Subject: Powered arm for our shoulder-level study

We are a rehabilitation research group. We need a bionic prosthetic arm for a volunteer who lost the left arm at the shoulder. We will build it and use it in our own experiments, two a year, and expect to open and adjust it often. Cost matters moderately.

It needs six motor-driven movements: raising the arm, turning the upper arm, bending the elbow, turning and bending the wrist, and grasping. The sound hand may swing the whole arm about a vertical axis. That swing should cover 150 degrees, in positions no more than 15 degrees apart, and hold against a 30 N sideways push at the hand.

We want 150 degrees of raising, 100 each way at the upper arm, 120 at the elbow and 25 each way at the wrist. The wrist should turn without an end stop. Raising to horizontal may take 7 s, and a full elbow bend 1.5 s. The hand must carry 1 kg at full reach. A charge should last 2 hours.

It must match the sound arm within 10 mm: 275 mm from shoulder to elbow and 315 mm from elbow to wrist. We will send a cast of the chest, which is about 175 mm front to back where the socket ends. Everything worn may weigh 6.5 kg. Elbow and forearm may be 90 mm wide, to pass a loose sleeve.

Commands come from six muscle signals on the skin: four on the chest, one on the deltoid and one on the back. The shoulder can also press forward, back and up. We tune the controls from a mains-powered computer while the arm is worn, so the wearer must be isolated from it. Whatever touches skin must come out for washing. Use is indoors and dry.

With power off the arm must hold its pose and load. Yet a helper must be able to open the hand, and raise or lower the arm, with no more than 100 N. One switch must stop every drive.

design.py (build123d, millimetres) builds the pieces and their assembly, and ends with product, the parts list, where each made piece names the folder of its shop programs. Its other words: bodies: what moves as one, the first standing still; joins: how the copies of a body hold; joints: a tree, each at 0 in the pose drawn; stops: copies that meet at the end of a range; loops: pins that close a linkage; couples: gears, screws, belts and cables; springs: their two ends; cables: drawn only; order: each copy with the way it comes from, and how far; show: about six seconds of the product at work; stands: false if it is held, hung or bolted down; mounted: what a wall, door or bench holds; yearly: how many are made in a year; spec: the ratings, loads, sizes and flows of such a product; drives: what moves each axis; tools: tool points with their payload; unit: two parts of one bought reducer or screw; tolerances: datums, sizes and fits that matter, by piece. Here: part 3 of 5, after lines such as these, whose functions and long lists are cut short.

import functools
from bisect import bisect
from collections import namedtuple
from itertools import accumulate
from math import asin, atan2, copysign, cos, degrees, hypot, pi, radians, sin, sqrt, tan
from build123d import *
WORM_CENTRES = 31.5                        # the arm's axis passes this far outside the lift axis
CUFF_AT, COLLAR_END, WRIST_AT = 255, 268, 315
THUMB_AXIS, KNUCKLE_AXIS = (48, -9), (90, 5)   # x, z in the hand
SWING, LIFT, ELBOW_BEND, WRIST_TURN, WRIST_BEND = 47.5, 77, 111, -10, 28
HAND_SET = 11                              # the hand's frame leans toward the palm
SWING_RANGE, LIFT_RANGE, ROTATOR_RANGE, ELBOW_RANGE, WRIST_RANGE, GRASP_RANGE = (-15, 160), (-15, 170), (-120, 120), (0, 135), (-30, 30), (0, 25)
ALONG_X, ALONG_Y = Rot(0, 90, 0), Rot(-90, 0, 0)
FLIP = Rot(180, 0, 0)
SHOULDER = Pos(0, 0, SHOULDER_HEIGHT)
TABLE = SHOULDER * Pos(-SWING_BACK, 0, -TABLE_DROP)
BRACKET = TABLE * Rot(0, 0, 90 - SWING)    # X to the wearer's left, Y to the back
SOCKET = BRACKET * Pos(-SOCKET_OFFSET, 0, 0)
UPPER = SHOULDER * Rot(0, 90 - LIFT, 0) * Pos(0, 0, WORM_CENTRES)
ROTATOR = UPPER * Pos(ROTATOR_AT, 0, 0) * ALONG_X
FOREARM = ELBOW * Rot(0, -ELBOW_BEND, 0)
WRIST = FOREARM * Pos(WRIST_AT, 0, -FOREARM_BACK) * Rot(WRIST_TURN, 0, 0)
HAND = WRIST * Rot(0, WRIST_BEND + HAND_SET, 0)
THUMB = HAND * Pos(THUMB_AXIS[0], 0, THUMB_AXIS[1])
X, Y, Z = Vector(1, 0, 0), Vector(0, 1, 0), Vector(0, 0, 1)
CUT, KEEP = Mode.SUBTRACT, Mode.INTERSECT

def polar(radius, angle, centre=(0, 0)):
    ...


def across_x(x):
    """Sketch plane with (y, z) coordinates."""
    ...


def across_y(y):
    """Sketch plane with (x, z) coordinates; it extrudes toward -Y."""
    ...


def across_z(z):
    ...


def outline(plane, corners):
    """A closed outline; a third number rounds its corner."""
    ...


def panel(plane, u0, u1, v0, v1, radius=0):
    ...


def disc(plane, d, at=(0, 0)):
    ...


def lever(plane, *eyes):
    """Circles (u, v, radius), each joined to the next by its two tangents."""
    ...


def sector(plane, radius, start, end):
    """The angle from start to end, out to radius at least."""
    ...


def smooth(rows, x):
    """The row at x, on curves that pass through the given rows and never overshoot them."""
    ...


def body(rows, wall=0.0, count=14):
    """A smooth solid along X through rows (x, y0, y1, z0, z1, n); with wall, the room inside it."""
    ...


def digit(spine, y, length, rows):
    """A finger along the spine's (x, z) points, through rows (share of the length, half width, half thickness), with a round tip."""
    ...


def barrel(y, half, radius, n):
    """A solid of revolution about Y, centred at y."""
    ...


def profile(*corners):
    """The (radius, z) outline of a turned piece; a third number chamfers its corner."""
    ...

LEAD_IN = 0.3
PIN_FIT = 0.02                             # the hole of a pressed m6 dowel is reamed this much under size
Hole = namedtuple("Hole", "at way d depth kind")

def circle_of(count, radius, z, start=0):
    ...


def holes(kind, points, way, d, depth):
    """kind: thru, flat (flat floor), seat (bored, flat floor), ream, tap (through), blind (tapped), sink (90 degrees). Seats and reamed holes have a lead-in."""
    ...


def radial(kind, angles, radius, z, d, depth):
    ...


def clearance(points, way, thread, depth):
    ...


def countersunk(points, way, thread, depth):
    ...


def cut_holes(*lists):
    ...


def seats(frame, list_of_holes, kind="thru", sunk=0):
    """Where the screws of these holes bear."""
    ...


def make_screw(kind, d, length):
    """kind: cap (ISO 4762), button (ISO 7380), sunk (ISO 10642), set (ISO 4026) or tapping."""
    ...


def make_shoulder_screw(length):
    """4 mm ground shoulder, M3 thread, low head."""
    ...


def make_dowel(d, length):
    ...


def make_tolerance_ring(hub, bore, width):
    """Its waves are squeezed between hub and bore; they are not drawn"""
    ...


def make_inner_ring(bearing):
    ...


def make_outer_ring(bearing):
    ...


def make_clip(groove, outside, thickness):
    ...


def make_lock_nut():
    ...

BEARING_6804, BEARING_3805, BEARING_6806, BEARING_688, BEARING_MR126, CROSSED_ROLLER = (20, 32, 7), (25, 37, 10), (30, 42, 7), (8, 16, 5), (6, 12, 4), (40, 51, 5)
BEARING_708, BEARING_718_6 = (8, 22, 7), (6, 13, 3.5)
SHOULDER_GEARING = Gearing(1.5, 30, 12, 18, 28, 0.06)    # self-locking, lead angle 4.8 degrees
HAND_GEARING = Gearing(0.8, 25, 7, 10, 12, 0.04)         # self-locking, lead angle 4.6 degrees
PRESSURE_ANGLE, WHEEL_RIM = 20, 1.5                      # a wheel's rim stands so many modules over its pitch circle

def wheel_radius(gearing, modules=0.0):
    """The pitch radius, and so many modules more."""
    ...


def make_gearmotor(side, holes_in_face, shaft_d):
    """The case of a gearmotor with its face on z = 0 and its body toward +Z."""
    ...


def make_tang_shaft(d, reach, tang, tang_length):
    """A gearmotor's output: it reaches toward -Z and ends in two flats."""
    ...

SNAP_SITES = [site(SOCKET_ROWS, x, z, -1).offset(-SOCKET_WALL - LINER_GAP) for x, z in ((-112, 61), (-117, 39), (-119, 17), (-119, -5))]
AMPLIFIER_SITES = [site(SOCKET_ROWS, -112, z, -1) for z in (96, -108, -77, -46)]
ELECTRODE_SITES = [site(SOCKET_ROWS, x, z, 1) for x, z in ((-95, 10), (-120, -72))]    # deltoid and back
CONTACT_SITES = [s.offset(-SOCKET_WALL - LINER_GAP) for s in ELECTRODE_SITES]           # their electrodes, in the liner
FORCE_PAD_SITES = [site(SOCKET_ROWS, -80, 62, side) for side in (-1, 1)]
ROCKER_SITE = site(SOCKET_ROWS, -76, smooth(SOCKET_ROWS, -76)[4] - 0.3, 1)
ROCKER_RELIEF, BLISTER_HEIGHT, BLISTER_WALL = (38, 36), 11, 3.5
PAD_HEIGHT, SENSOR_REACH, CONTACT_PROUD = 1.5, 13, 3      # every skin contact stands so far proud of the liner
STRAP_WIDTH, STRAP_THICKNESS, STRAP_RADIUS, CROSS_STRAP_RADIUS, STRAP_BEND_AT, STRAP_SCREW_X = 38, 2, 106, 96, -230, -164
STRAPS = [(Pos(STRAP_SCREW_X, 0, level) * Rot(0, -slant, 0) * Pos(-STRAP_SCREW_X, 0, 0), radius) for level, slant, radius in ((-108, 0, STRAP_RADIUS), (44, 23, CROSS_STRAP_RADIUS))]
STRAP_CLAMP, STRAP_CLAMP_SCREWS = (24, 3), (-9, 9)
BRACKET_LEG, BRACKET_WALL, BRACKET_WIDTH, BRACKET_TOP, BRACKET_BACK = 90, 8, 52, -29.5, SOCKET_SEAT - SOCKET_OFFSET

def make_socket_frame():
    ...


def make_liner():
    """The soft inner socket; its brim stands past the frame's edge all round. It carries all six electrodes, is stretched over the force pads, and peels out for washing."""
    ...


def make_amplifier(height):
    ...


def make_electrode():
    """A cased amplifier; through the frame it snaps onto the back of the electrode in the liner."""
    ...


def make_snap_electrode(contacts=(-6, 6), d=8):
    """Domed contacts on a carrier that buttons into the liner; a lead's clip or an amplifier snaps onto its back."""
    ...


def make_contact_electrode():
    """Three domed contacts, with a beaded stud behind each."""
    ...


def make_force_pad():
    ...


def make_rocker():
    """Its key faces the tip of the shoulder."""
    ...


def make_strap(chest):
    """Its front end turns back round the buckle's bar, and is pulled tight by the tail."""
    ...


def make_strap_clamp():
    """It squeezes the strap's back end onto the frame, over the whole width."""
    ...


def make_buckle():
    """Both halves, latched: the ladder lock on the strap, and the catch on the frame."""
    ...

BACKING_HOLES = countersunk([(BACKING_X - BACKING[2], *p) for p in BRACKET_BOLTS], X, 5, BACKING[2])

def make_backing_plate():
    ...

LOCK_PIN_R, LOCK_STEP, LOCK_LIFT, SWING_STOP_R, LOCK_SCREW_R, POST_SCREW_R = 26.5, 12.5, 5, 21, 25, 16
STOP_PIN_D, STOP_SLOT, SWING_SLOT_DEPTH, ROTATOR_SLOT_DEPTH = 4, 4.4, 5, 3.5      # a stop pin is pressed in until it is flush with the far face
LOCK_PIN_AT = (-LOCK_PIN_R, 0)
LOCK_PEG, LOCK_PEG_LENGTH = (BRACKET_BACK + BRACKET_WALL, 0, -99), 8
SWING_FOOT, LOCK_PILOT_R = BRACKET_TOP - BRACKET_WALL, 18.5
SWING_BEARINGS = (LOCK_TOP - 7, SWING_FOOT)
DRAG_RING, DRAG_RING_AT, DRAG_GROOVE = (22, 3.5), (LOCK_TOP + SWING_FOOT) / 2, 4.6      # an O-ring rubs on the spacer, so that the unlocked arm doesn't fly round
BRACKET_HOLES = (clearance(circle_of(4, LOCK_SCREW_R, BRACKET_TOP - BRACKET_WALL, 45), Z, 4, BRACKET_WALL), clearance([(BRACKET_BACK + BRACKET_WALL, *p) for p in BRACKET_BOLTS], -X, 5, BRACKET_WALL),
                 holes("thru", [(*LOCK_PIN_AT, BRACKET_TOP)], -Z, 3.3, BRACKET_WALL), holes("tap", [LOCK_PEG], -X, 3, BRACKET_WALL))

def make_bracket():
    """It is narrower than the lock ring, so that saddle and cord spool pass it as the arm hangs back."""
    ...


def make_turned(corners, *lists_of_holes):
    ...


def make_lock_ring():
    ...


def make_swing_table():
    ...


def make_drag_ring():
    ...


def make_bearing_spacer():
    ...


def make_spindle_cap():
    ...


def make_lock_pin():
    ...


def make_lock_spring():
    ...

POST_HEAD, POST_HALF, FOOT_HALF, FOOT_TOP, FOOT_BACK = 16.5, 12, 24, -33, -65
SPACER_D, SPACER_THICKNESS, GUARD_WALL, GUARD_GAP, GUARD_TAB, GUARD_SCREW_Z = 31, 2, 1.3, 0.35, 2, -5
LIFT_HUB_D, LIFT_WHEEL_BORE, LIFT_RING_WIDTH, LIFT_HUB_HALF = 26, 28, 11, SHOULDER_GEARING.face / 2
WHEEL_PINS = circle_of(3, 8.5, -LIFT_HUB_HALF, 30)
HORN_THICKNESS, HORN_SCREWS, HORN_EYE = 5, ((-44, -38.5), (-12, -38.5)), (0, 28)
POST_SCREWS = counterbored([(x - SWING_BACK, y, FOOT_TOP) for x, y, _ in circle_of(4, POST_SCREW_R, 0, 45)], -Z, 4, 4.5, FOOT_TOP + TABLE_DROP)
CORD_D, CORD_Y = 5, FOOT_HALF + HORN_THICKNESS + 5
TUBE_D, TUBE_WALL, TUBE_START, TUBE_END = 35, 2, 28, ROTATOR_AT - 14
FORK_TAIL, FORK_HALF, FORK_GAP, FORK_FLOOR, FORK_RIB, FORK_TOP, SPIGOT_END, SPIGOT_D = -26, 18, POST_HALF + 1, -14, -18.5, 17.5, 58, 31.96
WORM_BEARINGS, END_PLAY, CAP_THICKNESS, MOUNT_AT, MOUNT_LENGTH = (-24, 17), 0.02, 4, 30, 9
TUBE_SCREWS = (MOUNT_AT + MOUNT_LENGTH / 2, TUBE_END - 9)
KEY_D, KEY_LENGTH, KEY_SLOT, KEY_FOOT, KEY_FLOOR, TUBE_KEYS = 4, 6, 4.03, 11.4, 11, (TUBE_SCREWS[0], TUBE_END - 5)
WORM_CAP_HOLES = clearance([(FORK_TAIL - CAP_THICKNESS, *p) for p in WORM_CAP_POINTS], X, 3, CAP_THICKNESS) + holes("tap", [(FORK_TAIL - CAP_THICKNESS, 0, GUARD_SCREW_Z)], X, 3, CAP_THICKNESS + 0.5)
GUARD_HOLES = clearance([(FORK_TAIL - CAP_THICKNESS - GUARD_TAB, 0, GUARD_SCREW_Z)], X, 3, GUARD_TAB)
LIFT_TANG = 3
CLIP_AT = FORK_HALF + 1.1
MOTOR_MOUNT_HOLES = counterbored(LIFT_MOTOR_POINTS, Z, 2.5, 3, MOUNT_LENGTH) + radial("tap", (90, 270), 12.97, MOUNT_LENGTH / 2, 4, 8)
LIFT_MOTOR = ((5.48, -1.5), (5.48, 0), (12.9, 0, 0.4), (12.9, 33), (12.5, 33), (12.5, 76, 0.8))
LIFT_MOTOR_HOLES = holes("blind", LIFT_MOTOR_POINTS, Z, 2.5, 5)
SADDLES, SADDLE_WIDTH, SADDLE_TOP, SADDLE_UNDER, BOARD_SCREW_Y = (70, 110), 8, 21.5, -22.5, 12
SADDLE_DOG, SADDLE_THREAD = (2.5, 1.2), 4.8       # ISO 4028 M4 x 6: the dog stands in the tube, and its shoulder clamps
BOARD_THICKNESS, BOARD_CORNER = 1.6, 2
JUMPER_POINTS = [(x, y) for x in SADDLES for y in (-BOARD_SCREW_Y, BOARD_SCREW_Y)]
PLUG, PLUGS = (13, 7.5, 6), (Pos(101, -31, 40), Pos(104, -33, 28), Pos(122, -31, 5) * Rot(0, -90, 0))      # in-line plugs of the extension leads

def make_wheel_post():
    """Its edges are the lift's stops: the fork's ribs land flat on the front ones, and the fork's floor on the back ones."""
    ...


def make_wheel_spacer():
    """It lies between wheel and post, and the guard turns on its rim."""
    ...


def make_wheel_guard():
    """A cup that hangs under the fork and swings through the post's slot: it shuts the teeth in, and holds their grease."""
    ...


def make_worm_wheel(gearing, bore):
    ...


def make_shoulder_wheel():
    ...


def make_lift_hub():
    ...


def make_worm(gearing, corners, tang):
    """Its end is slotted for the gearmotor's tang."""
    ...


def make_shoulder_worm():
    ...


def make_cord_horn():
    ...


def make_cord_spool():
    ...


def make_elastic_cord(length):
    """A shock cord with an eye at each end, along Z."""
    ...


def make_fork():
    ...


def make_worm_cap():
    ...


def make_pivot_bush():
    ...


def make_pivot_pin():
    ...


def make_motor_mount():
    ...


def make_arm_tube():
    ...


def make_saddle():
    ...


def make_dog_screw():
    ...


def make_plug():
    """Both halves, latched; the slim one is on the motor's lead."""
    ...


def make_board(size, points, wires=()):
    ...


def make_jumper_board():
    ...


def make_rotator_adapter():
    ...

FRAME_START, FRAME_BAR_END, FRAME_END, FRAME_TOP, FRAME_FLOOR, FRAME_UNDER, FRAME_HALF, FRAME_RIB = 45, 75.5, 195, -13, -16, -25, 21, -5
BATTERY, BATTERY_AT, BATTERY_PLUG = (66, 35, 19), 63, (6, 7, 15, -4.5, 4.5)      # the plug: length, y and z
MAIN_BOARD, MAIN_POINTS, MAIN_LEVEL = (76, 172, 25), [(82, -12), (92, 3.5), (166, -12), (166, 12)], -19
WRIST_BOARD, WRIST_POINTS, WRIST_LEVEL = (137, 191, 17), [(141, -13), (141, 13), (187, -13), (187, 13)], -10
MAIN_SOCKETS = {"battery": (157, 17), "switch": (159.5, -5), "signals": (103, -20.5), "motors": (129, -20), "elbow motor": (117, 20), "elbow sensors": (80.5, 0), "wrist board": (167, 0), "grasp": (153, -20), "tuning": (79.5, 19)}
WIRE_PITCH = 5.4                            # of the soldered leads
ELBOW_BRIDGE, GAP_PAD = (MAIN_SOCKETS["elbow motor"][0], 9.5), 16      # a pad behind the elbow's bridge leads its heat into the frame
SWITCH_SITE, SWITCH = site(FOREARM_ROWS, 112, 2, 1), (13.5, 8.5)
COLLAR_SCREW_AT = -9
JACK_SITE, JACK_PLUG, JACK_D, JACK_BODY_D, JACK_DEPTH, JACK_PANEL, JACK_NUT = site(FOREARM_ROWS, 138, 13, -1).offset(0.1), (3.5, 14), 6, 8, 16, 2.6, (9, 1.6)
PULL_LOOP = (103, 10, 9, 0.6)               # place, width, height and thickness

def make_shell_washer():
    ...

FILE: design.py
def make_battery():
    """With its keyed plug, which is pulled under the hatch. The pack is charged through the same plug, and so only off the arm."""
    (long, wide, high), (plug, *section) = BATTERY, BATTERY_PLUG
    with BuildPart() as battery:
        extrude(panel(across_z(FRAME_TOP), BATTERY_AT, BATTERY_AT + long, -wide / 2, wide / 2, 3.5), high)
        chamfer(battery.edges().group_by(Axis.Z)[-1], 1.5)
        extrude(panel(across_x(BATTERY_AT + long - 1), *section, 0.8), plug + 1)
    return battery.part


def make_pull_loop():
    """The battery is lifted out by it."""
    x, wide, high, thick = PULL_LOOP
    top = FRAME_TOP + BATTERY[2]
    with BuildPart() as loop:
        extrude(panel(across_y(wide / 2), x - 12, x + 12, top, top + thick), wide)
        extrude(lever(across_y(wide / 2), (x, top + 1.3, 1.1), (x, top + high - 3, 3)), wide)
        extrude(lever(across_y(wide / 2), (x, top + 1.3, 1.1 - thick), (x, top + high - 3, 3 - thick)), wide, mode=CUT)
    return loop.part


def make_power_switch():
    w, h = SWITCH
    with BuildPart() as switch:
        extrude(panel(Plane.XY, -w / 2, w / 2, -h / 2, h / 2), -9)
        extrude(panel(Plane.XY, -w / 2 - 1, w / 2 + 1, -h / 2 - 1, h / 2 + 1, 1), 1.2)
        extrude(outline(across_y(3), [(-5, 1.2), (5, 1.2), (5, 3.2), (0, 1.9), (-5, 1.7)]), 6)
    return switch.part


def make_jack():
    mouth, bore = JACK_NUT[1], JACK_PLUG[0] / 2 + 0.05
    floor = mouth - JACK_PLUG[1] - 0.5
    return make_turned(profile((0, -JACK_DEPTH), (JACK_BODY_D / 2, -JACK_DEPTH, 1.5), (JACK_BODY_D / 2, -JACK_PANEL), (JACK_D / 2, -JACK_PANEL), (JACK_D / 2, mouth), (bore, mouth, 0.3), (bore, floor), (0, floor)))


def make_jack_nut():
    d, high = JACK_NUT
    with BuildPart() as nut:
        revolve(outline(Plane.XZ, profile((JACK_D / 2, 0), (d / 2, 0), (d / 2, high, 0.4), (JACK_D / 2, high))), Axis.Z)
        extrude(panel(across_z(high), -d, d, -0.5, 0.5), -0.6, mode=CUT)
    return nut.part


def make_gap_pad():
    with BuildPart() as pad:
        Box(GAP_PAD, GAP_PAD, FRAME_FLOOR - MAIN_LEVEL, align=(Align.CENTER, Align.CENTER, Align.MAX))
    return pad.part


def make_main_board():
    x, y = MAIN_SOCKETS["battery"]
    return make_board(MAIN_BOARD, MAIN_POINTS, [(x + side * WIRE_PITCH / 2, y) for side in (-1, 1)])


def make_wrist_board():
    return make_board(WRIST_BOARD, WRIST_POINTS)


# ---------------------------------------------------------------- A4: wrist rotator
COLLAR_DEPTH, WRIST_BEARING_AT, SLIP_RING_AT, COUPLING_FLOOR, COUPLING_TOP, LOCK_THREAD_R, WRIST_TANG = -32, -16, -28, -12, 10, 20, 2.5
WRIST_MOTOR_POINTS = circle_of(3, 10, SLIP_RING_AT, 90)
FEED_HOLE_R, FEED_HOLE_D = 14.4, 5         # the slip ring's leads pass beside the motor, in a sleeve
WRIST_COLLAR = profile((5.5, COLLAR_DEPTH, 0.3), (25, COLLAR_DEPTH, 0.8), (25, 0), (27.5, 0), (27.5, 1.5, 0.4), (LOCK_THREAD_R, 1.5), (LOCK_THREAD_R, -3.5), (20.3, -3.5), (20.3, -6.2), (18.49, -6.2, 0.3),
                       (18.49, WRIST_BEARING_AT), (17.02, WRIST_BEARING_AT), (17.02, SLIP_RING_AT), (5.5, SLIP_RING_AT))
WRIST_MOTOR_SCREWS = countersunk(WRIST_MOTOR_POINTS, -Z, 2.5, SLIP_RING_AT - COLLAR_DEPTH)
WRIST_COLLAR_HOLES = WRIST_MOTOR_SCREWS + holes("thru", [(-FEED_HOLE_R, 0, SLIP_RING_AT)], -Z, FEED_HOLE_D, SLIP_RING_AT - COLLAR_DEPTH) + radial("blind", (90, 270), 25, COLLAR_SCREW_AT, 3, 3.8)
RETAINING_RING = profile((15.5, 1), (LOCK_THREAD_R, 1, 0.6), (LOCK_THREAD_R, -4, 0.6), (18.3, -4), (18.3, WRIST_BEARING_AT + BEARING_3805[2]), (15.5, WRIST_BEARING_AT + BEARING_3805[2]))
RETAINING_RING_HOLES = holes("flat", circle_of(2, 17.3, 1), -Z, 1.8, 2.5)
COUPLING = profile((0, SLIP_RING_AT), (4.98, SLIP_RING_AT, 0.4), (4.98, SLIP_RING_AT + 8.5), (12.505, SLIP_RING_AT + 8.5, 0.4), (12.505, WRIST_BEARING_AT - 1.3), (11.95, WRIST_BEARING_AT - 1.3), (11.95, WRIST_BEARING_AT), (12.505, WRIST_BEARING_AT),
                   (12.505, WRIST_BEARING_AT + BEARING_3805[2]), (14.3, WRIST_BEARING_AT + BEARING_3805[2]), (14.3, COUPLING_TOP, 0.4), (9, COUPLING_TOP, 0.5), (9, COUPLING_FLOOR), (0, COUPLING_FLOOR))
COUPLING_SCREW_AT, HAND_LEAD_R, HAND_PLUG, HAND_SOCKET = 5.5, 7, (3.5, 15, 3.5), (6.95, 16)      # the plug's pin and the height of its base
COUPLING_HOLES = radial("tap", (90, 270), 14.3, COUPLING_SCREW_AT, 4, 5.7) + holes("thru", [(-HAND_LEAD_R, 0, COUPLING_FLOOR)], -Z, 3.2, COUPLING_FLOOR - SLIP_RING_AT - 8.5)
WRIST_MOTOR = ((5.48, -2), (5.48, 0), (13, 0, 0.5), (13, 22), (12, 22), (12, 39, 1))
WRIST_MOTOR_HOLES = holes("blind", [(x, -y, 0) for x, y, _ in WRIST_MOTOR_POINTS], Z, 2.5, 5)


def make_wrist_collar():
    return make_turned(WRIST_COLLAR, WRIST_COLLAR_HOLES)


def make_retaining_ring():
    return make_turned(RETAINING_RING, RETAINING_RING_HOLES)


def make_coupling():
    with BuildPart() as coupling:
        revolve(outline(Plane.XZ, COUPLING), Axis.Z)
        extrude(panel(across_z(SLIP_RING_AT), -6, 6, -WRIST_TANG / 2, WRIST_TANG / 2), 2 * WRIST_TANG, mode=CUT)
        cut_holes(COUPLING_HOLES)
    return coupling.part


def make_hand_plug():
    """The coaxial plug on the coupling's floor; it mates as the hand goes on."""
    d, long, base = HAND_PLUG
    return make_turned(profile((0, 0), (POST_STUB[0] / 2, 0, 0.3), (POST_STUB[0] / 2, base, 0.3), (d / 2, base), (d / 2, base + long, 1), (0, base + long)))


def make_hand_socket():
    (d, long), pin = HAND_SOCKET, HAND_PLUG[0] / 2 + 0.05
    return make_turned(profile((pin, 0, 0.7), (d / 2, 0), (d / 2, long, 0.4), (0, long), (0, long - 2), (pin, long - 2)))


# ---------------------------------------------------------------- A5, A6: the hand's mechanism
HAND_CENTRES = (HAND_GEARING.module * HAND_GEARING.teeth + HAND_GEARING.worm_d) / 2
PLATE_Y, BOX_INNER, BOX_SLOT, BOX_OUTER, BOX_FLOOR, BOX_ENDS = (-7, -1), -8.25, (-3.75, 8.75), 12, 7.7, (-13, 17.5)
FLEXION_Y, GRASP_Y = PLATE_Y[1] - BOX_INNER, PLATE_Y[0] + BOX_INNER
WHEEL_HALF, LEVER_THICKNESS, LEVER_HEAD, HAND_PIN_R, HAND_PIN_D, HAND_TANG, HAND_BEARINGS = HAND_GEARING.face / 2, 5, 7.4, 4.25, 2.5, 2, (-11, 7.5)
# Each wheel sits on its hub on a tolerance ring. It slips at 7.5 N m: a pull of 75 N on the closed fingertips opens the dead hand, and a fall does not reach the teeth.
SLIP_HUB_D, HAND_WHEEL_BORE, TOLERANCE_RING_WIDTH, HAND_SHAFT_D, HAND_SHIM = 13, 14, 6.5, 4, 0.2
# A thrust washer on each cheek of the box centres the wheel's throat under the worm. They are chosen from 0.1 to 0.3 thick, to leave 0.05 of float each way at most.
THRUST_WASHER = (4, 8, 0.2)
FLEXION_BOX = HAND * Pos(0, FLEXION_Y, 0)
GRASP_BOX = THUMB * Pos(0, GRASP_Y, 0) * Rot(0, 0, 180)
BOX_POINTS, NOSE_LENGTH = [(x, 4) for x in (-8.5, 8.5)], BOX_ENDS[1] + HAND_BEARINGS[0] - END_PLAY
BOX_HOLES = (holes("seat", [(BOX_ENDS[1], 0, HAND_CENTRES)], -X, BEARING_718_6[1] + 0.01, BOX_ENDS[1] - HAND_BEARINGS[0]) + holes("thru", [(HAND_BEARINGS[0], 0, HAND_CENTRES)], -X, 10, HAND_BEARINGS[0] - BOX_ENDS[0])
             + holes("tap", [(BOX_ENDS[1], 0, HAND_CENTRES)], -X, 14, 4.5)
             + holes("tap", [(x, BOX_INNER, z) for x, z in BOX_POINTS], Y, 3, BOX_SLOT[0] - BOX_INNER) + holes("ream", [(0, BOX_INNER, 0)], Y, 4, BOX_SLOT[0] - BOX_INNER) + holes("tap", [(0, BOX_OUTER, 0)], -Y, 3, BOX_OUTER - BOX_SLOT[1]))
HAND_WORM = profile((0, -11.5), (3.004, -11.5, 0.3), (3.004, -7.5), (3.8, -7.5), (3.8, -6), (5.8, -6), (5.8, 6), (3.8, 6), (3.8, 7.5), (3.004, 7.5), (3.004, 11.3), (2.8, 11.5), (2.8, 14.8, 0.3), (0, 14.8))
SLIP_HUB = profile((2, -WHEEL_HALF), (SLIP_HUB_D / 2, -WHEEL_HALF, 0.3), (SLIP_HUB_D / 2, WHEEL_HALF, 0.3), (2, WHEEL_HALF))
SLIP_HUB_HOLES = holes("ream", circle_of(2, HAND_PIN_R, -WHEEL_HALF), Z, HAND_PIN_D - PIN_FIT, HAND_GEARING.face)
HAND_MOTOR, GRASP_MOTOR = (((4.7, -2), (4.7, -NOSE_LENGTH), (6.4, -NOSE_LENGTH), (6.4, -4), (7, -4), (7, HAND_SHIM), (8, HAND_SHIM), (8, 20), (7.8, 20), (7.8, length, 0.6)) for length in (41, 45))
POST_LEVER_Y, THUMB_LEVER_Y = FLEXION_Y + WHEEL_HALF, GRASP_Y - WHEEL_HALF       # the faces that lie on the wheels
# Flexion and grasp have no sensor: a little past each end of their range a lug or the lever meets the worm box, and the motor stalls.
OVERRUN, STOP_LUG_AT, STOP_LUG_R, KNUCKLE_R = 2, 13, 3, 4.2
STOP_LUG_ANGLE = degrees(asin((BOX_FLOOR - 1 - STOP_LUG_R) / STOP_LUG_AT))
FLEXION_LUG, THUMB_LUG = polar(STOP_LUG_AT, STOP_LUG_ANGLE - WRIST_RANGE[1] - HAND_SET - OVERRUN), polar(STOP_LUG_AT, 180 - STOP_LUG_ANGLE + OVERRUN)
POST_BACK = Vector(BOX_ENDS[0], BOX_FLOOR).rotate(Axis.Z, OVERRUN - WRIST_RANGE[0] - HAND_SET).Y
POST_FOOT, POST_FLANGE, POST_STUB = COLLAR_END + COUPLING_TOP - WRIST_AT, (44, 4), (17.95, 17)
WRIST_POST_HOLES = (holes("ream", [(0, POST_LEVER_Y + LEVER_THICKNESS, 0)], -Y, 4, LEVER_THICKNESS) + holes("ream", [(x, POST_LEVER_Y + LEVER_THICKNESS, 0) for x in (-HAND_PIN_R, HAND_PIN_R)], -Y, HAND_PIN_D - PIN_FIT, LEVER_THICKNESS)
                    + holes("thru", [(POST_FOOT + POST_FLANGE[1], 0, 0)], -X, 7, POST_STUB[1] + POST_FLANGE[1]))
STUB_HOLES = [h for side in (-1, 1) for h in holes("thru", [(POST_FOOT - COUPLING_TOP + COUPLING_SCREW_AT, side * POST_STUB[0] / 2, 0)], -Y * side, SADDLE_DOG[0] + 0.05, 6)]
# The link carries 900 N as the clutch slips. The finger's pin stands in both cheeks of a clevis; both pins are bonded with retaining compound, so that no press fit strains the eyes.
THUMB_CRANK, FINGER_CRANK, THUMB_PIN, FINGER_PIN, THUMB_EYE, FINGER_EYE, BOND_GAP = polar(17.5, -16), polar(6.3, 160), (4, 8), (3, 10), 4, 3.3, 0.02
LINK_Y = (THUMB_LEVER_Y - LEVER_THICKNESS - 3.15, THUMB_LEVER_Y - LEVER_THICKNESS - 0.15)
LINK_ENDS = [(axis[0] + crank[0], axis[1] + crank[1]) for axis, crank in ((THUMB_AXIS, THUMB_CRANK), (KNUCKLE_AXIS, FINGER_CRANK))]
LINK_HEADING = degrees(atan2(LINK_ENDS[1][1] - LINK_ENDS[0][1], LINK_ENDS[1][0] - LINK_ENDS[0][0]))
LINK_KNEE = (*polar(7.5, LINK_HEADING + 35, LINK_ENDS[0]), 3.6)      # it passes over the web of the thumb
LINK_HOLES = [h for (x, z), (d, _) in zip(LINK_ENDS, (THUMB_PIN, FINGER_PIN)) for h in holes("ream", [(x, LINK_Y[0], z)], Y, d + 0.05, 3)]
THUMB_SPINE = ((4, -10), (12, -28), (21, -46), (38, -68))
THUMB_HOLES = (holes("ream", [(0, THUMB_LEVER_Y, 0)], -Y, 4, LEVER_THICKNESS) + holes("ream", [(0, THUMB_LEVER_Y, z) for z in (-HAND_PIN_R, HAND_PIN_R)], -Y, HAND_PIN_D - PIN_FIT, LEVER_THICKNESS)
               + holes("ream", [(THUMB_CRANK[0], THUMB_LEVER_Y, THUMB_CRANK[1])], -Y, THUMB_PIN[0] + BOND_GAP, LEVER_THICKNESS))
DRIVEN_SPINE, PASSIVE_SPINE = ((0, 0), (28, 2.5), (51, -4.5), (66, -19), (72, -32)), ((0, 0), (26, -2), (46, -11), (60, -24), (67, -35))
FINGERS = ((-26.5, 79, 9.2), (-7.5, 82, 9), (11, 74, 8.5), (28, 64, 8))      # y, length, radius
FINGER_BONE = ((0, 0, 4.2), (28, 1, 3.6), (50, -6, 3.4), (60, -13.5, 2.8))
INDEX_Y, CLEVIS_Y, MIDDLE_Y, FAR_EYE_Y, LUG_Y = (-30.1, -27.1), (-23.7, -20.1), (-10, -5), (-0.8, 2.9), (-19.9, PLATE_Y[1])
FINGER_BAR, FINGER_BAR_END = (5.8, 11), 31
WIRE_D, WIRE_START, WIRE_LEVEL, WIRE_RUN, WIRE_BEND, WIRE_RADIUS, WIRE_TAIL = 2.5, FINGER_BAR[0], 0.5, 8, 34, 55, 3
FINGER_PAIR_HOLES = (holes("tap", [(0, INDEX_Y[0], 0)], Y, 3, 3) + holes("ream", [(FINGER_CRANK[0], INDEX_Y[0], FINGER_CRANK[1])], Y, FINGER_PIN[0] + BOND_GAP, FINGER_PIN[1])
                     + holes("ream", [(0, FAR_EYE_Y[1], 0)], -Y, 4, FAR_EYE_Y[1] - FAR_EYE_Y[0])
                     + holes("ream", [(WIRE_START, y, WIRE_LEVEL) for y, _, _ in FINGERS[2:]], X, WIRE_D - 0.02, FINGER_BAR[1] - WIRE_START))
CLEVIS_PIVOT = holes("ream", [(0, CLEVIS_Y[1], 0)], -Y, 4, CLEVIS_Y[1] - CLEVIS_Y[0])
PLATE_BACK, PLATE_FRONT, SHELL_Y = 17, -12, sum(PLATE_Y) / 2
BACK_SCREWS_X, FRONT_SCREWS_X = (26, 58), (21, 31)
BOX_SCREWS = (countersunk([(x, PLATE_Y[0], z) for x, z in BOX_POINTS], Y, 3, 6), countersunk([(THUMB_AXIS[0] + x, PLATE_Y[1], THUMB_AXIS[1] + z) for x, z in BOX_POINTS], -Y, 3, 6))
HAND_PIVOTS = (holes("flat", [(0, PLATE_Y[0], 0)], Y, 7, 3) + holes("ream", [(0, SHELL_Y, 0)], Y, 4, 3), holes("flat", [(THUMB_AXIS[0], PLATE_Y[1], THUMB_AXIS[1])], -Y, 7, 3) + holes("ream", [(THUMB_AXIS[0], SHELL_Y, THUMB_AXIS[1])], -Y, 4, 3))
PALM_PLATE_HOLES = (*BOX_SCREWS, *HAND_PIVOTS, holes("ream", [(KNUCKLE_AXIS[0], LUG_Y[0], KNUCKLE_AXIS[1])], Y, 4, LUG_Y[1] - LUG_Y[0]),
                    holes("blind", [(x, SHELL_Y, PLATE_BACK) for x in BACK_SCREWS_X], -Z, 2.5, 6), holes("blind", [(x, SHELL_Y, PLATE_FRONT) for x in FRONT_SCREWS_X], Z, 2.5, 6))


def make_worm_box():
    """One housing serves wrist flexion and grasp; the gearmotor seats on its end, and the M14 x 1 nose keeps the worm's bearings in."""
    tail, nose = BOX_ENDS
    top = HAND_CENTRES + 8.25
    with BuildPart() as box:
        extrude(outline(across_x(tail), [(BOX_INNER, BOX_FLOOR - 1), (BOX_SLOT[1], BOX_FLOOR - 1), (BOX_SLOT[1], top, 8.2), (BOX_INNER, top, 8.2)]), nose - tail)
        extrude(outline(across_y(BOX_SLOT[0]), [(tail, BOX_FLOOR), (tail, 0, 3), (0, -6, 6), (-tail, 0, 3), (-tail, BOX_FLOOR)]), BOX_SLOT[0] - BOX_INNER)
        extrude(outline(across_y(BOX_OUTER), [(-8, 12), (-5, -5, 4.5), (5, -5, 4.5), (8, 12)]), BOX_OUTER - BOX_SLOT[1])
        extrude(panel(across_z(0), tail - 3, 11.7, *BOX_SLOT, 2.2), BOX_FLOOR, mode=CUT)
        extrude(panel(across_z(0), -11, 11, BOX_SLOT[0], 4.25, 2.2), 10.6, mode=CUT)
        cut_holes(BOX_HOLES)
    return box.part


def make_hand_worm():
    return make_worm(HAND_GEARING, HAND_WORM, HAND_TANG)


def make_hand_wheel():
    return make_worm_wheel(HAND_GEARING, HAND_WHEEL_BORE)


def make_slip_hub():
    return make_turned(SLIP_HUB, SLIP_HUB_HOLES)


def make_wrist_post():
    (flange_d, flange), (stub_d, stub) = POST_FLANGE, POST_STUB
    with BuildPart() as post:
        extrude(disc(across_x(POST_FOOT), flange_d), flange)
        extrude(disc(across_x(POST_FOOT), stub_d), -stub)
        chamfer(post.edges().group_by(Axis.X)[0], LEAD_IN)
        extrude(lever(across_y(POST_LEVER_Y), (*FLEXION_LUG, STOP_LUG_R), (0, 0, LEVER_HEAD)), -LEVER_THICKNESS)
        extrude(outline(across_y(POST_LEVER_Y), [(POST_FOOT + flange, POST_BACK), (POST_FOOT + flange, -11), (-16, -11, 20), (0, -LEVER_HEAD + 0.3), (0, POST_BACK)]), -LEVER_THICKNESS)
        cut_holes(WRIST_POST_HOLES, STUB_HOLES)
    return post.part


def make_palm_plate():
    knuckle = (*KNUCKLE_AXIS, KNUCKLE_R)
    with BuildPart() as plate:
        extrude(outline(across_y(PLATE_Y[1]), [(-13, PLATE_BACK, 4), (-13, -1, 4), (14, PLATE_FRONT, 10), (37, PLATE_FRONT), (THUMB_AXIS[0], -15.5, 8), (63, -8, 6), (76, KNUCKLE_AXIS[1] - KNUCKLE_R), (76, KNUCKLE_AXIS[1] + KNUCKLE_R), (64, PLATE_BACK, 6)]), 6)
        extrude(lever(across_y(LUG_Y[1]), (72, *knuckle[1:]), knuckle), LUG_Y[1] - LUG_Y[0])
        extrude(panel(across_y(PLATE_Y[1]), 18, 34, -1.5, 7, 4), 6, mode=CUT)
        cut_holes(*PALM_PLATE_HOLES)
    return plate.part


def thumb_blank():
    plane = across_y(THUMB_LEVER_Y)
    with BuildPart() as blank:
        extrude(lever(plane, (*THUMB_CRANK, THUMB_EYE), (0, 0, LEVER_HEAD), (*THUMB_LUG, STOP_LUG_R)), LEVER_THICKNESS)
        extrude(lever(plane, (0, 0, LEVER_HEAD - 0.4), (*THUMB_SPINE[1], 5), (*THUMB_SPINE[2], 4), (31, -60, 3)), LEVER_THICKNESS)
    return blank.part


def make_thumb():
    with BuildPart() as thumb:
        add(thumb_blank())
        cut_holes(THUMB_HOLES)
    return thumb.part


def make_finger_pair():
    back, front = FINGER_BAR
    with BuildPart() as pair:
        extrude(lever(across_y(FINGER_BAR_END), *FINGER_BONE), FINGER_BAR_END - INDEX_Y[0])
        extrude(lever(across_y(CLEVIS_Y[1]), (*FINGER_CRANK, FINGER_EYE), FINGER_BONE[0]), CLEVIS_Y[1] - INDEX_Y[0])
        for x0, x1, y0, y1 in ((-15, back, CLEVIS_Y[1], FAR_EYE_Y[0]), (front, 80, INDEX_Y[1], MIDDLE_Y[0]), (front, 80, MIDDLE_Y[1], 40), (-15, back, FAR_EYE_Y[1], 40)):
            extrude(panel(Plane.XY, x0, x1, y0, y1, 2.2), 30, both=True, mode=CUT)
        extrude(panel(Plane.XY, -15, KNUCKLE_R, INDEX_Y[1], CLEVIS_Y[0], 1.6), 30, both=True, mode=CUT)
        cut_holes(FINGER_PAIR_HOLES, CLEVIS_PIVOT)
    return pair.part


def make_finger_link():
    x, z = polar(LINK_KNEE[2], LINK_HEADING - 90, LINK_KNEE)
    with BuildPart() as link:
        extrude(lever(across_y(LINK_Y[1]), (*LINK_ENDS[0], THUMB_EYE), LINK_KNEE, (*LINK_ENDS[1], FINGER_EYE)), 3)
        fillet(link.edges().filter_by(Axis.Y).sort_by_distance((x, LINK_Y[1], z))[0], 3)
        cut_holes(LINK_HOLES)
    return link.part


def make_finger_wire():
    """The core of a passive finger."""
    with BuildPart() as wire:
        with BuildLine(Plane.XZ) as path:
            run = Line((WIRE_START, WIRE_LEVEL), (WIRE_START + WIRE_RUN, WIRE_LEVEL))
            bend = JernArc(run @ 1, run % 1, WIRE_RADIUS, -WIRE_BEND)
            Line(bend @ 1, bend @ 1 + bend % 1 * WIRE_TAIL)
        sweep(disc(across_x(WIRE_START), WIRE_D, (0, WIRE_LEVEL)), path.wire())
    return wire.part


# ---------------------------------------------------------------- inner shell and glove
GLOVE_WALL, INNER_WALL, GLOVE_PRESS, WRIST_BALL_R = 1.6, 1.4, 0.2, 31
PALM_ROWS = ((8, -25, 26, -24, 26, 2.1), (20, -28.5, 29, -22.5, 27.5, 2.2), (35, -32, 33.5, -21.5, 27.5, 2.3), (55, -35, 37, -20, 27.5, 2.5), (74, -37.5, 38, -16.5, 24, 2.9), (KNUCKLE_AXIS[0] - 0.5, -38.2, 38.2, -9.3, 19.3, 3.4))
KNUCKLE_ROUND, THUMB_ROUND = (0, 37, 13, 3.4), (THUMB_LEVER_Y - LEVER_THICKNESS / 2, 16.5, 25.5, 2)
THUMB_ROWS = ((0, 14, 20), (0.3, 13, 16), (0.6, 11, 11.5), (0.8, 10.5, 10.5), (1, 9.5, 8.5))
CUFF_WEB = POST_FOOT + 2
CUFF_ROWS = ((CUFF_AT - WRIST_AT - 3, -31.5, 30.5, -30.3, 33, 2), (CUFF_WEB, -34.5, 33.4, -33.2, 35.5, 2), (-14, -33.8, 33, -32.8, 34.5, 2), (0, -32.3, 32.3, -32.3, 32.3, 2))
CUFF_SLANT, FINGER_POCKETS, SHELL_ENDS, SHELL_SEAM = 4, ((INDEX_Y[1], CLEVIS_Y[0]), (CLEVIS_Y[1], FAR_EYE_Y[0])), (15, 70), 3
THUMB_FLOOR, THUMB_BACK, THUMB_MOUTH, WHEEL_ROOM = -27.7, (-18.2, 5), 40, 0.6
CUFF_CREASE, NAIL = (-23, 2.5, 0.5), (12, 0.3)      # the crease's place, radius and depth; a nail's length and height
FINGER_MOUTH, GLOVE_PLUG = (polar(20, 162), polar(20, 255)), (7, 30)      # the pocket stays under the palm's skin at full grasp; a bung shuts the way to the knuckle screw


def thumb_room():
    y, half, radius, n = THUMB_ROUND
    return Pos(THUMB_AXIS[0], 0, THUMB_AXIS[1]) * barrel(y, half - GLOVE_PRESS, radius - GLOVE_PRESS, n)


@functools.cache
def palm_form(wall):
    with BuildPart() as form:
        add(body(PALM_ROWS, wall, 9))
        Sphere(WRIST_BALL_R - wall, rotation=(90, 0, 180))
    return form.part


def palm_openings():
    return [Solid.extrude(sector(across_y(20), 40, 150, 245), -Y * 40), thumb_room()]


def make_glove_palm():
    with BuildPart() as palm:
        add(palm_form(0))
        for room in (palm_form(GLOVE_WALL), *palm_openings()):
            add(room, mode=CUT)
    return palm.part


def nail(spine, y, length, rows, side):
    """A raised plate on that side of a digit's tip."""
    (long, high), half = NAIL, 0.6 * rows[-1][1]
    path = Edge.make_spline([Vector(x, y, z) for x, z in spine])
    share = (length - long / 2 - 2.5) / path.length
    back = Plane(path.position_at(share), x_dir=path.tangent_at(share), z_dir=path.tangent_at(share).cross(Y) * side)
    with BuildPart() as plate:
        extrude(panel(back, -long / 2, long / 2, -half, half, 0.9 * half), 2 * rows[-1][2])
        add(digit(spine, y, length + high, tuple((s, wide + high, thick + high) for s, wide, thick in rows)), mode=KEEP)
    return plate.part


@functools.cache
def fingers_form():
    with BuildPart() as form:
        add(barrel(*KNUCKLE_ROUND))
        for y, length, r in FINGERS:
            finger = DRIVEN_SPINE if y < 0 else PASSIVE_SPINE, y, length, ((0, r, r + 1.2), (0.42, r, r + 1.4), (0.72, r - 0.7, r - 0.2), (1, r - 1.2, r - 1.7))
            add(digit(*finger))
            add(nail(*finger, 1))
    return form.part


def finger_pockets():
    """For the link, the knuckle lug and the knuckle screw."""
    corners = [(8, -3.5), (8, 3.5), (2, 5.9), FINGER_MOUTH[0], polar(22, 205), FINGER_MOUTH[1], polar(5.6, -65)]
    return [*(Solid.extrude(outline(across_y(far), corners), Y * (near - far)) for near, far in FINGER_POCKETS), Solid.extrude(disc(across_y(55), GLOVE_PLUG[0]), Y * (FAR_EYE_Y[1] - 55))]


def finger_core():
    """The finger pair with its two wires, and with plugs in its pivot and crank holes."""
    with BuildPart() as core:
        add(make_finger_pair())
        add([Pos(0, y, 0) * make_finger_wire() for y, _, _ in FINGERS[2:]])
        for (near, far), place in ((INDEX_Y, (0, 0)), (INDEX_Y, FINGER_CRANK), (CLEVIS_Y, (0, 0)), (CLEVIS_Y, FINGER_CRANK), (FAR_EYE_Y, (0, 0))):
            extrude(disc(across_y(far), 4.8, place), far - near)
    return core.part


def make_glove_fingers():
    with BuildPart() as fingers:
        add(fingers_form())
        for room in (*finger_pockets(), finger_core()):
            add(room, mode=CUT)
    return fingers.part


def make_glove_plug():
    d, long = GLOVE_PLUG
    return make_turned(profile((0, 0), (d / 2 + 0.15, 0, 0.8), (d / 2 + 0.15, long, 0.15), (0, long)))


@functools.cache
def thumb_form():
    with BuildPart() as form:
        add(barrel(*THUMB_ROUND))
        thumb = THUMB_SPINE, THUMB_ROUND[0], 68, THUMB_ROWS
        add(digit(*thumb))
        add(nail(*thumb, -1))
    return form.part


def thumb_pockets():
    """For worm box, link, palm plate, wheel and motor. All open into the palm, so that the ball is a closed cup round the gearing."""
    top, back, well = THUMB_MOUTH, [(THUMB_BACK[0], THUMB_MOUTH), THUMB_BACK], wheel_radius(HAND_GEARING, WHEEL_RIM) + WHEEL_ROOM
    with BuildPart() as pockets:
        extrude(outline(across_y(0), [*back, (0, 0), THUMB_CRANK, (22, -2), (30, -2), (30, top)]), -THUMB_FLOOR)
        extrude(outline(across_y(THUMB_FLOOR), [(-10, 6), (-6, -9.3, 3), (18.7, -9.3, 4.4), (24, -3.5), (30, -3.5), (30, 6)]), THUMB_FLOOR + LEVER_THICKNESS - THUMB_LEVER_Y)
        extrude(outline(across_y(0), [*back, (-13.5, -3.4), (0, -7.2), (19, -7.2, 2), (22, -2), (22, top)]), -THUMB_LEVER_Y)
        extrude(lever(across_y(THUMB_LEVER_Y), (0, 0, well), (0, top - 2 * well, well)), -HAND_GEARING.face - WHEEL_ROOM)
        extrude(outline(across_x(THUMB_BACK[0]), [(GRASP_Y - 8.5, top), (GRASP_Y - 8.5, HAND_CENTRES - 8.5, 8.4), (0, HAND_CENTRES - 8.5), (0, top)]), -12)
    return pockets.part


def make_glove_thumb():
    with BuildPart() as thumb:
        add(thumb_form())
        for room in (thumb_pockets(), thumb_blank()):
            add(room, mode=CUT)
    return thumb.part


def cuff_room():
    """Its web is stretched over the wrist post's flange, and its mouth over the ball of the wrist."""
    bore, grip, mouth = 28.5, 0.97 * POST_FLANGE[0] / 2, WRIST_BALL_R - GLOVE_PRESS
    return outline(Plane.XY, [(-70, 0), (-70, bore + 0.2), (POST_FOOT, bore - 0.2), (POST_FOOT, grip), (POST_FOOT + 4, grip), (POST_FOOT + 4, mouth - 0.2), (1, mouth), (1, 0)])

def cuff_edge():
    return Plane(origin=(CUFF_AT - WRIST_AT, 0, 0), z_dir=(cos(radians(CUFF_SLANT)), 0, -sin(radians(CUFF_SLANT))))


def make_glove_cuff():
    x, radius, deep = CUFF_CREASE
    _, y0, y1, z0, z1, _ = smooth(CUFF_ROWS, x)
    with BuildPart() as cuff:
        add(body(CUFF_ROWS, 0, 10))
        with Locations(Pos(x, (y0 + y1) / 2, (z0 + z1) / 2) * ALONG_X):
            Torus((y1 - y0 + z1 - z0) / 4 + radius - deep, radius, mode=CUT)
        revolve(cuff_room(), Axis.X, mode=CUT)
        split(bisect_by=cuff_edge())
    return cuff.part


def shell_screws(side):
    level = PLATE_BACK if side > 0 else PLATE_FRONT
    return clearance([(x, SHELL_Y, level + 3 * side) for x in (BACK_SCREWS_X if side > 0 else FRONT_SCREWS_X)], -Z * side, 2.5, 3)


def make_inner_shell(side):
    """Half of the shell between mechanism and glove: side 1 is the back of the hand."""
    screws = shell_screws(side)
    with BuildPart() as shell:
        extrude(panel(across_z(SHELL_SEAM + 0.1 * side), *SHELL_ENDS, -50 if side > 0 else PLATE_Y[0], 50), 40 * side)
        add(body(PALM_ROWS, GLOVE_WALL + 0.1, 9), mode=KEEP)
        with BuildPart(mode=CUT):
            add(body(PALM_ROWS, GLOVE_WALL + 0.1 + INNER_WALL, 9))
            for hole in screws:
                extrude(panel(across_z(hole.at.Z - 3 * side), hole.at.X - 4, hole.at.X + 4, SHELL_Y - 4, SHELL_Y + 3.5), 20 * side, mode=CUT)
        add(Pos(THUMB_AXIS[0], 0, THUMB_AXIS[1]) * barrel(THUMB_ROUND[0], THUMB_ROUND[1] + 1, THUMB_ROUND[2] + 1, 2), mode=CUT)
        cut_holes(screws, [Hole(h.at, -h.way, 5, 12, "flat") for h in screws])
    return shell.part


def make_back_shell():
    return make_inner_shell(1)


def make_palm_shell():
    return make_inner_shell(-1)


# ---------------------------------------------------------------- places
def at(frame, x=0, y=0, z=0):
    return (frame * Pos(x, y, z)).position


def way(frame, x, y, z):
    return (at(frame, x, y, z) - at(frame)).normalized()


SIDES = (-1, 1)
LIFT_AXIS = UPPER * ALONG_X
LIFT_WORM = LIFT_AXIS * Rot(0, 0, -LIFT * SHOULDER_GEARING.teeth)
MOUNT = LIFT_AXIS * Pos(0, 0, MOUNT_AT)
OUTWARD = {-1: Rot(90, 0, 0), 1: ALONG_Y}
STRAP_CLAMPS = [SOCKET * place * Pos(STRAP_SCREW_X, radius + STRAP_THICKNESS, 0) * OUTWARD[1] for place, radius in STRAPS]
BUCKLES = [SOCKET * place * Pos(0, STRAP_RADIUS - radius, 0) for place, radius in STRAPS]
HORNS = [SHOULDER * across_y(y).location for y in (-FOOT_HALF, FOOT_HALF + HORN_THICKNESS)]
HORN_SPOOLS = [SHOULDER * Pos(HORN_EYE[0], side * (CORD_Y - 5), HORN_EYE[1]) * OUTWARD[side] for side in SIDES]
ARM_SPOOLS = [UPPER * Pos(SADDLES[1], side * (CORD_Y - 5), 0) * OUTWARD[side] for side in SIDES]
CORD_ENDS = [(at(horn, z=5), at(arm, z=5)) for horn, arm in zip(HORN_SPOOLS, ARM_SPOOLS)]
PIVOT = UPPER * Pos(0, 0, -WORM_CENTRES)
JUMPER = UPPER * Pos(0, 0, SADDLE_TOP)
MAIN = FOREARM * Pos(0, 0, MAIN_LEVEL) * FLIP
WRIST_CONTROL = FOREARM * Pos(0, 0, WRIST_LEVEL)
SPINDLE = WRIST * Pos(COLLAR_END - WRIST_AT, 0, 0) * ALONG_X
BOXES = (FLEXION_BOX, GRASP_BOX)
WORM_AXES = [box * Pos(0, 0, HAND_CENTRES) * ALONG_X for box in BOXES]
HAND_WORMS = [axis * Rot(0, 0, -angle * HAND_GEARING.teeth) for axis, angle in zip(WORM_AXES, (90 - WRIST_BEND - HAND_SET, 0))]
HAND_WHEELS = (WRIST * Pos(0, FLEXION_Y, 0) * ALONG_Y, GRASP_BOX * Rot(0, -90, 0) * ALONG_Y)
SWITCH_PLACE, JACK_PLACE = FOREARM * SWITCH_SITE.offset(0.6).location, FOREARM * JACK_SITE.location

if __name__ == "__main__":
    cap_2_10, cap_3_8, cap_3_10, cap_4_16 = make_screw("cap", 2.5, 10), make_screw("cap", 3, 8), make_screw("cap", 3, 10), make_screw("cap", 4, 16)
    sunk_2_8, sunk_3_10, button_4_10, board_screw = make_screw("sunk", 2.5, 8), make_screw("sunk", 3, 10), make_screw("button", 4, 10), make_screw("button", 2.5, 5)
    electrode, snap_electrode, force_pad, buckle, nut = make_electrode(), make_snap_electrode(), make_force_pad(), make_buckle(), make_lock_nut()
    horn, spool, bush, saddle, washer = make_cord_horn(), make_cord_spool(), make_pivot_bush(), make_saddle(), make_shell_washer()
    cord, clip = make_elastic_cord((CORD_ENDS[0][1] - CORD_ENDS[0][0]).length), make_clip(6, 12, 0.7)
    worm_box, hand_worm, hand_wheel, wire = make_worm_box(), make_hand_worm(), make_hand_wheel(), make_finger_wire()
    hand_shaft, slip_hub = make_tang_shaft(HAND_SHAFT_D, 6.5, HAND_TANG, 4.2), make_slip_hub()
    assembly = Compound(children=[
        SOCKET * make_socket_frame(),  # Socket frame-1
        SOCKET * make_liner(),  # Liner-1
        *[SOCKET * s.location * snap_electrode for s in SNAP_SITES],  # Snap electrode
        *[SOCKET * s.location * make_contact_electrode() for s in CONTACT_SITES],  # Three-contact electrode
        *[SOCKET * s.offset(PAD_HEIGHT).location * make_amplifier(7) for s in AMPLIFIER_SITES],  # Remote amplifier
        *[SOCKET * s.offset(PAD_HEIGHT).location * electrode for s in ELECTRODE_SITES],  # Electrode amplifier
        *[SOCKET * s.offset(PAD_HEIGHT).location * force_pad for s in FORCE_PAD_SITES],  # Force pad
        SOCKET * ROCKER_SITE.offset(BLISTER_HEIGHT).location * make_rocker(),  # Rocker switch-1
        SOCKET * STRAPS[0][0] * make_strap(STRAP_RADIUS),  # Chest strap-1
        SOCKET * STRAPS[1][0] * make_strap(CROSS_STRAP_RADIUS),  # Cross strap-1
        *[p * buckle for p in BUCKLES],  # Buckle
        *[p * Pos(STRAP_SCREW_X, -STRAP_RADIUS - 2.8, 0) * OUTWARD[-1] * make_screw("tapping", 4.2, 16) for p in BUCKLES],  # Strap screw
        *[p * make_strap_clamp() for p in STRAP_CLAMPS],  # Strap clamp
        *[p * Pos(0, y, STRAP_CLAMP[1]) * make_screw("tapping", 4.2, 19) for p in STRAP_CLAMPS for y in STRAP_CLAMP_SCREWS],  # Strap clamp screw
        SOCKET * make_backing_plate(),  # Backing plate-1
        BRACKET * make_bracket(),  # Shoulder bracket-1
        *[p * make_screw("sunk", 5, 30) for p in seats(SOCKET, BACKING_HOLES)],  # Bracket bolt
        *[p * nut for p in seats(BRACKET, BRACKET_HOLES[1])],  # Bracket nut
        BRACKET * Pos(LOCK_PEG) * ALONG_X * Pos(0, 0, LOCK_PEG_LENGTH) * make_shoulder_screw(LOCK_PEG_LENGTH),  # Lock cord peg-1
        BRACKET * make_lock_ring(),  # Lock ring-1
        *[p * cap_4_16 for p in seats(BRACKET, BRACKET_HOLES[0])],  # Lock ring screw
        TABLE * Pos(SWING_STOP_R, 0, 0) * FLIP * make_dowel(STOP_PIN_D, 14),  # Swing stop pin-1
        BRACKET * Pos(0, 0, DRAG_RING_AT) * make_drag_ring(),  # Swing friction ring-1
        BRACKET * Pos(*LOCK_PIN_AT) * make_lock_pin(),  # Lock pin-1
        BRACKET * Pos(*LOCK_PIN_AT, BRACKET_TOP) * make_lock_spring(),  # Lock spring-1
        *[TABLE * Pos(0, 0, z) * make_outer_ring(BEARING_6804) for z in SWING_BEARINGS],  # Swing bearing outer
        *[TABLE * Pos(0, 0, z) * make_inner_ring(BEARING_6804) for z in SWING_BEARINGS],  # Swing bearing inner
        TABLE * make_bearing_spacer(),  # Swing bearing spacer-1
        TABLE * make_swing_table(),  # Swing table-1
        TABLE * Pos(0, 0, SWING_FOOT) * make_spindle_cap(),  # Spindle cap-1
        TABLE * Pos(0, 0, SWING_FOOT - 3) * FLIP * make_screw("cap", 5, 12),  # Spindle screw-1
        SHOULDER * make_wheel_post(),  # Wheel post-1
        *[p * make_screw("cap", 4, 14) for p in seats(SHOULDER, POST_SCREWS)],  # Post screw
        SHOULDER * ALONG_Y * make_shoulder_wheel(),  # Shoulder worm wheel-1
        SHOULDER * ALONG_Y * make_tolerance_ring(LIFT_HUB_D, LIFT_WHEEL_BORE, LIFT_RING_WIDTH),  # Shoulder tolerance ring-1
        SHOULDER * ALONG_Y * make_lift_hub(),  # Shoulder slip hub-1
        *[SHOULDER * ALONG_Y * Pos(0, 0, z) * make_wheel_spacer() for z in (-SHOULDER_GEARING.face / 2 - SPACER_THICKNESS, SHOULDER_GEARING.face / 2)],  # Wheel spacer
        *[SHOULDER * ALONG_Y * Pos(x, y, -POST_HALF) * make_dowel(4, 2 * POST_HALF) for x, y, _ in WHEEL_PINS],  # Shoulder wheel dowel
        *[p * horn for p in HORNS],  # Cord horn
        *[SHOULDER * Pos(x, side * (CORD_Y - 5), z) * OUTWARD[side] * make_screw("button", 4, 12) for side in SIDES for x, z in HORN_SCREWS],  # Horn screw
        *[p * spool for p in HORN_SPOOLS + ARM_SPOOLS],  # Cord spool
        *[p * Pos(0, 0, 10) * make_screw("button", 4, 16) for p in HORN_SPOOLS + ARM_SPOOLS],  # Spool screw
        *[Plane(a, x_dir=(b - a).cross(Y), z_dir=b - a).location * cord for a, b in CORD_ENDS],  # Elastic cord
        UPPER * make_fork(),  # Fork-1
        *[PIVOT * Pos(0, side * FORK_HALF, 0) * OUTWARD[-side] * bush for side in SIDES],  # Pivot bush
        PIVOT * ALONG_Y * make_pivot_pin(),  # Pivot pin-1
        *[PIVOT * Pos(0, side * (CLIP_AT + 0.02), 0) * OUTWARD[side] * clip for side in SIDES],  # Pivot clip
        LIFT_WORM * make_shoulder_worm(),  # Shoulder worm-1
        *[LIFT_AXIS * Pos(0, 0, z) * make_outer_ring(BEARING_708) for z in WORM_BEARINGS],  # Worm bearing outer
        *[LIFT_AXIS * Pos(0, 0, z) * make_inner_ring(BEARING_708) for z in WORM_BEARINGS],  # Worm bearing inner
        UPPER * make_worm_cap(),  # Worm cap-1
        *[p * cap_3_10 for p in seats(UPPER, WORM_CAP_HOLES)],  # Worm cap screw
        UPPER * make_wheel_guard(),  # Wheel guard-1
        seats(UPPER, GUARD_HOLES)[0] * make_screw("button", 3, 6),  # Guard screw-1
        *[LIFT_AXIS * Pos(0, 0, z) * Rot(0, 90 * side, 0) * Pos(0, 0, KEY_FOOT) * make_dowel(KEY_D, KEY_LENGTH) for z in TUBE_KEYS for side in SIDES],  # Tube key pin
        MOUNT * make_motor_mount(),  # Motor mount-1
        MOUNT * Pos(0, 0, MOUNT_LENGTH) * make_gearmotor(LIFT_MOTOR, LIFT_MOTOR_HOLES, 6),  # Lift gearmotor-1
        LIFT_WORM * Pos(0, 0, MOUNT_AT + MOUNT_LENGTH) * make_tang_shaft(6, 14.2, LIFT_TANG, 6.2),  # Lift gearmotor shaft-1
        *[p * cap_2_10 for p in seats(MOUNT, MOTOR_MOUNT_HOLES)],  # Lift motor screw
        LIFT_AXIS * make_arm_tube(),  # Upper arm tube-1
        *[UPPER * Pos(x, side * TUBE_D / 2, 0) * OUTWARD[side] * button_4_10 for x in TUBE_SCREWS for side in SIDES],  # Tube screw
        *[UPPER * Pos(x, 0, 0) * saddle for x in SADDLES],  # Board saddle
        *[UPPER * Pos(x, 0, -TUBE_D / 2 - SADDLE_THREAD) * FLIP * make_dog_screw() for x in SADDLES],  # Saddle set screw
        JUMPER * make_jumper_board(),  # Jumper board-1
        *[JUMPER * Pos(*p, BOARD_THICKNESS) * board_screw for p in JUMPER_POINTS],  # Jumper board screw
        *[UPPER * p * make_plug() for p in PLUGS],  # In-line plug
        ROTATOR * make_rotator_adapter(),  # Rotator adapter-1
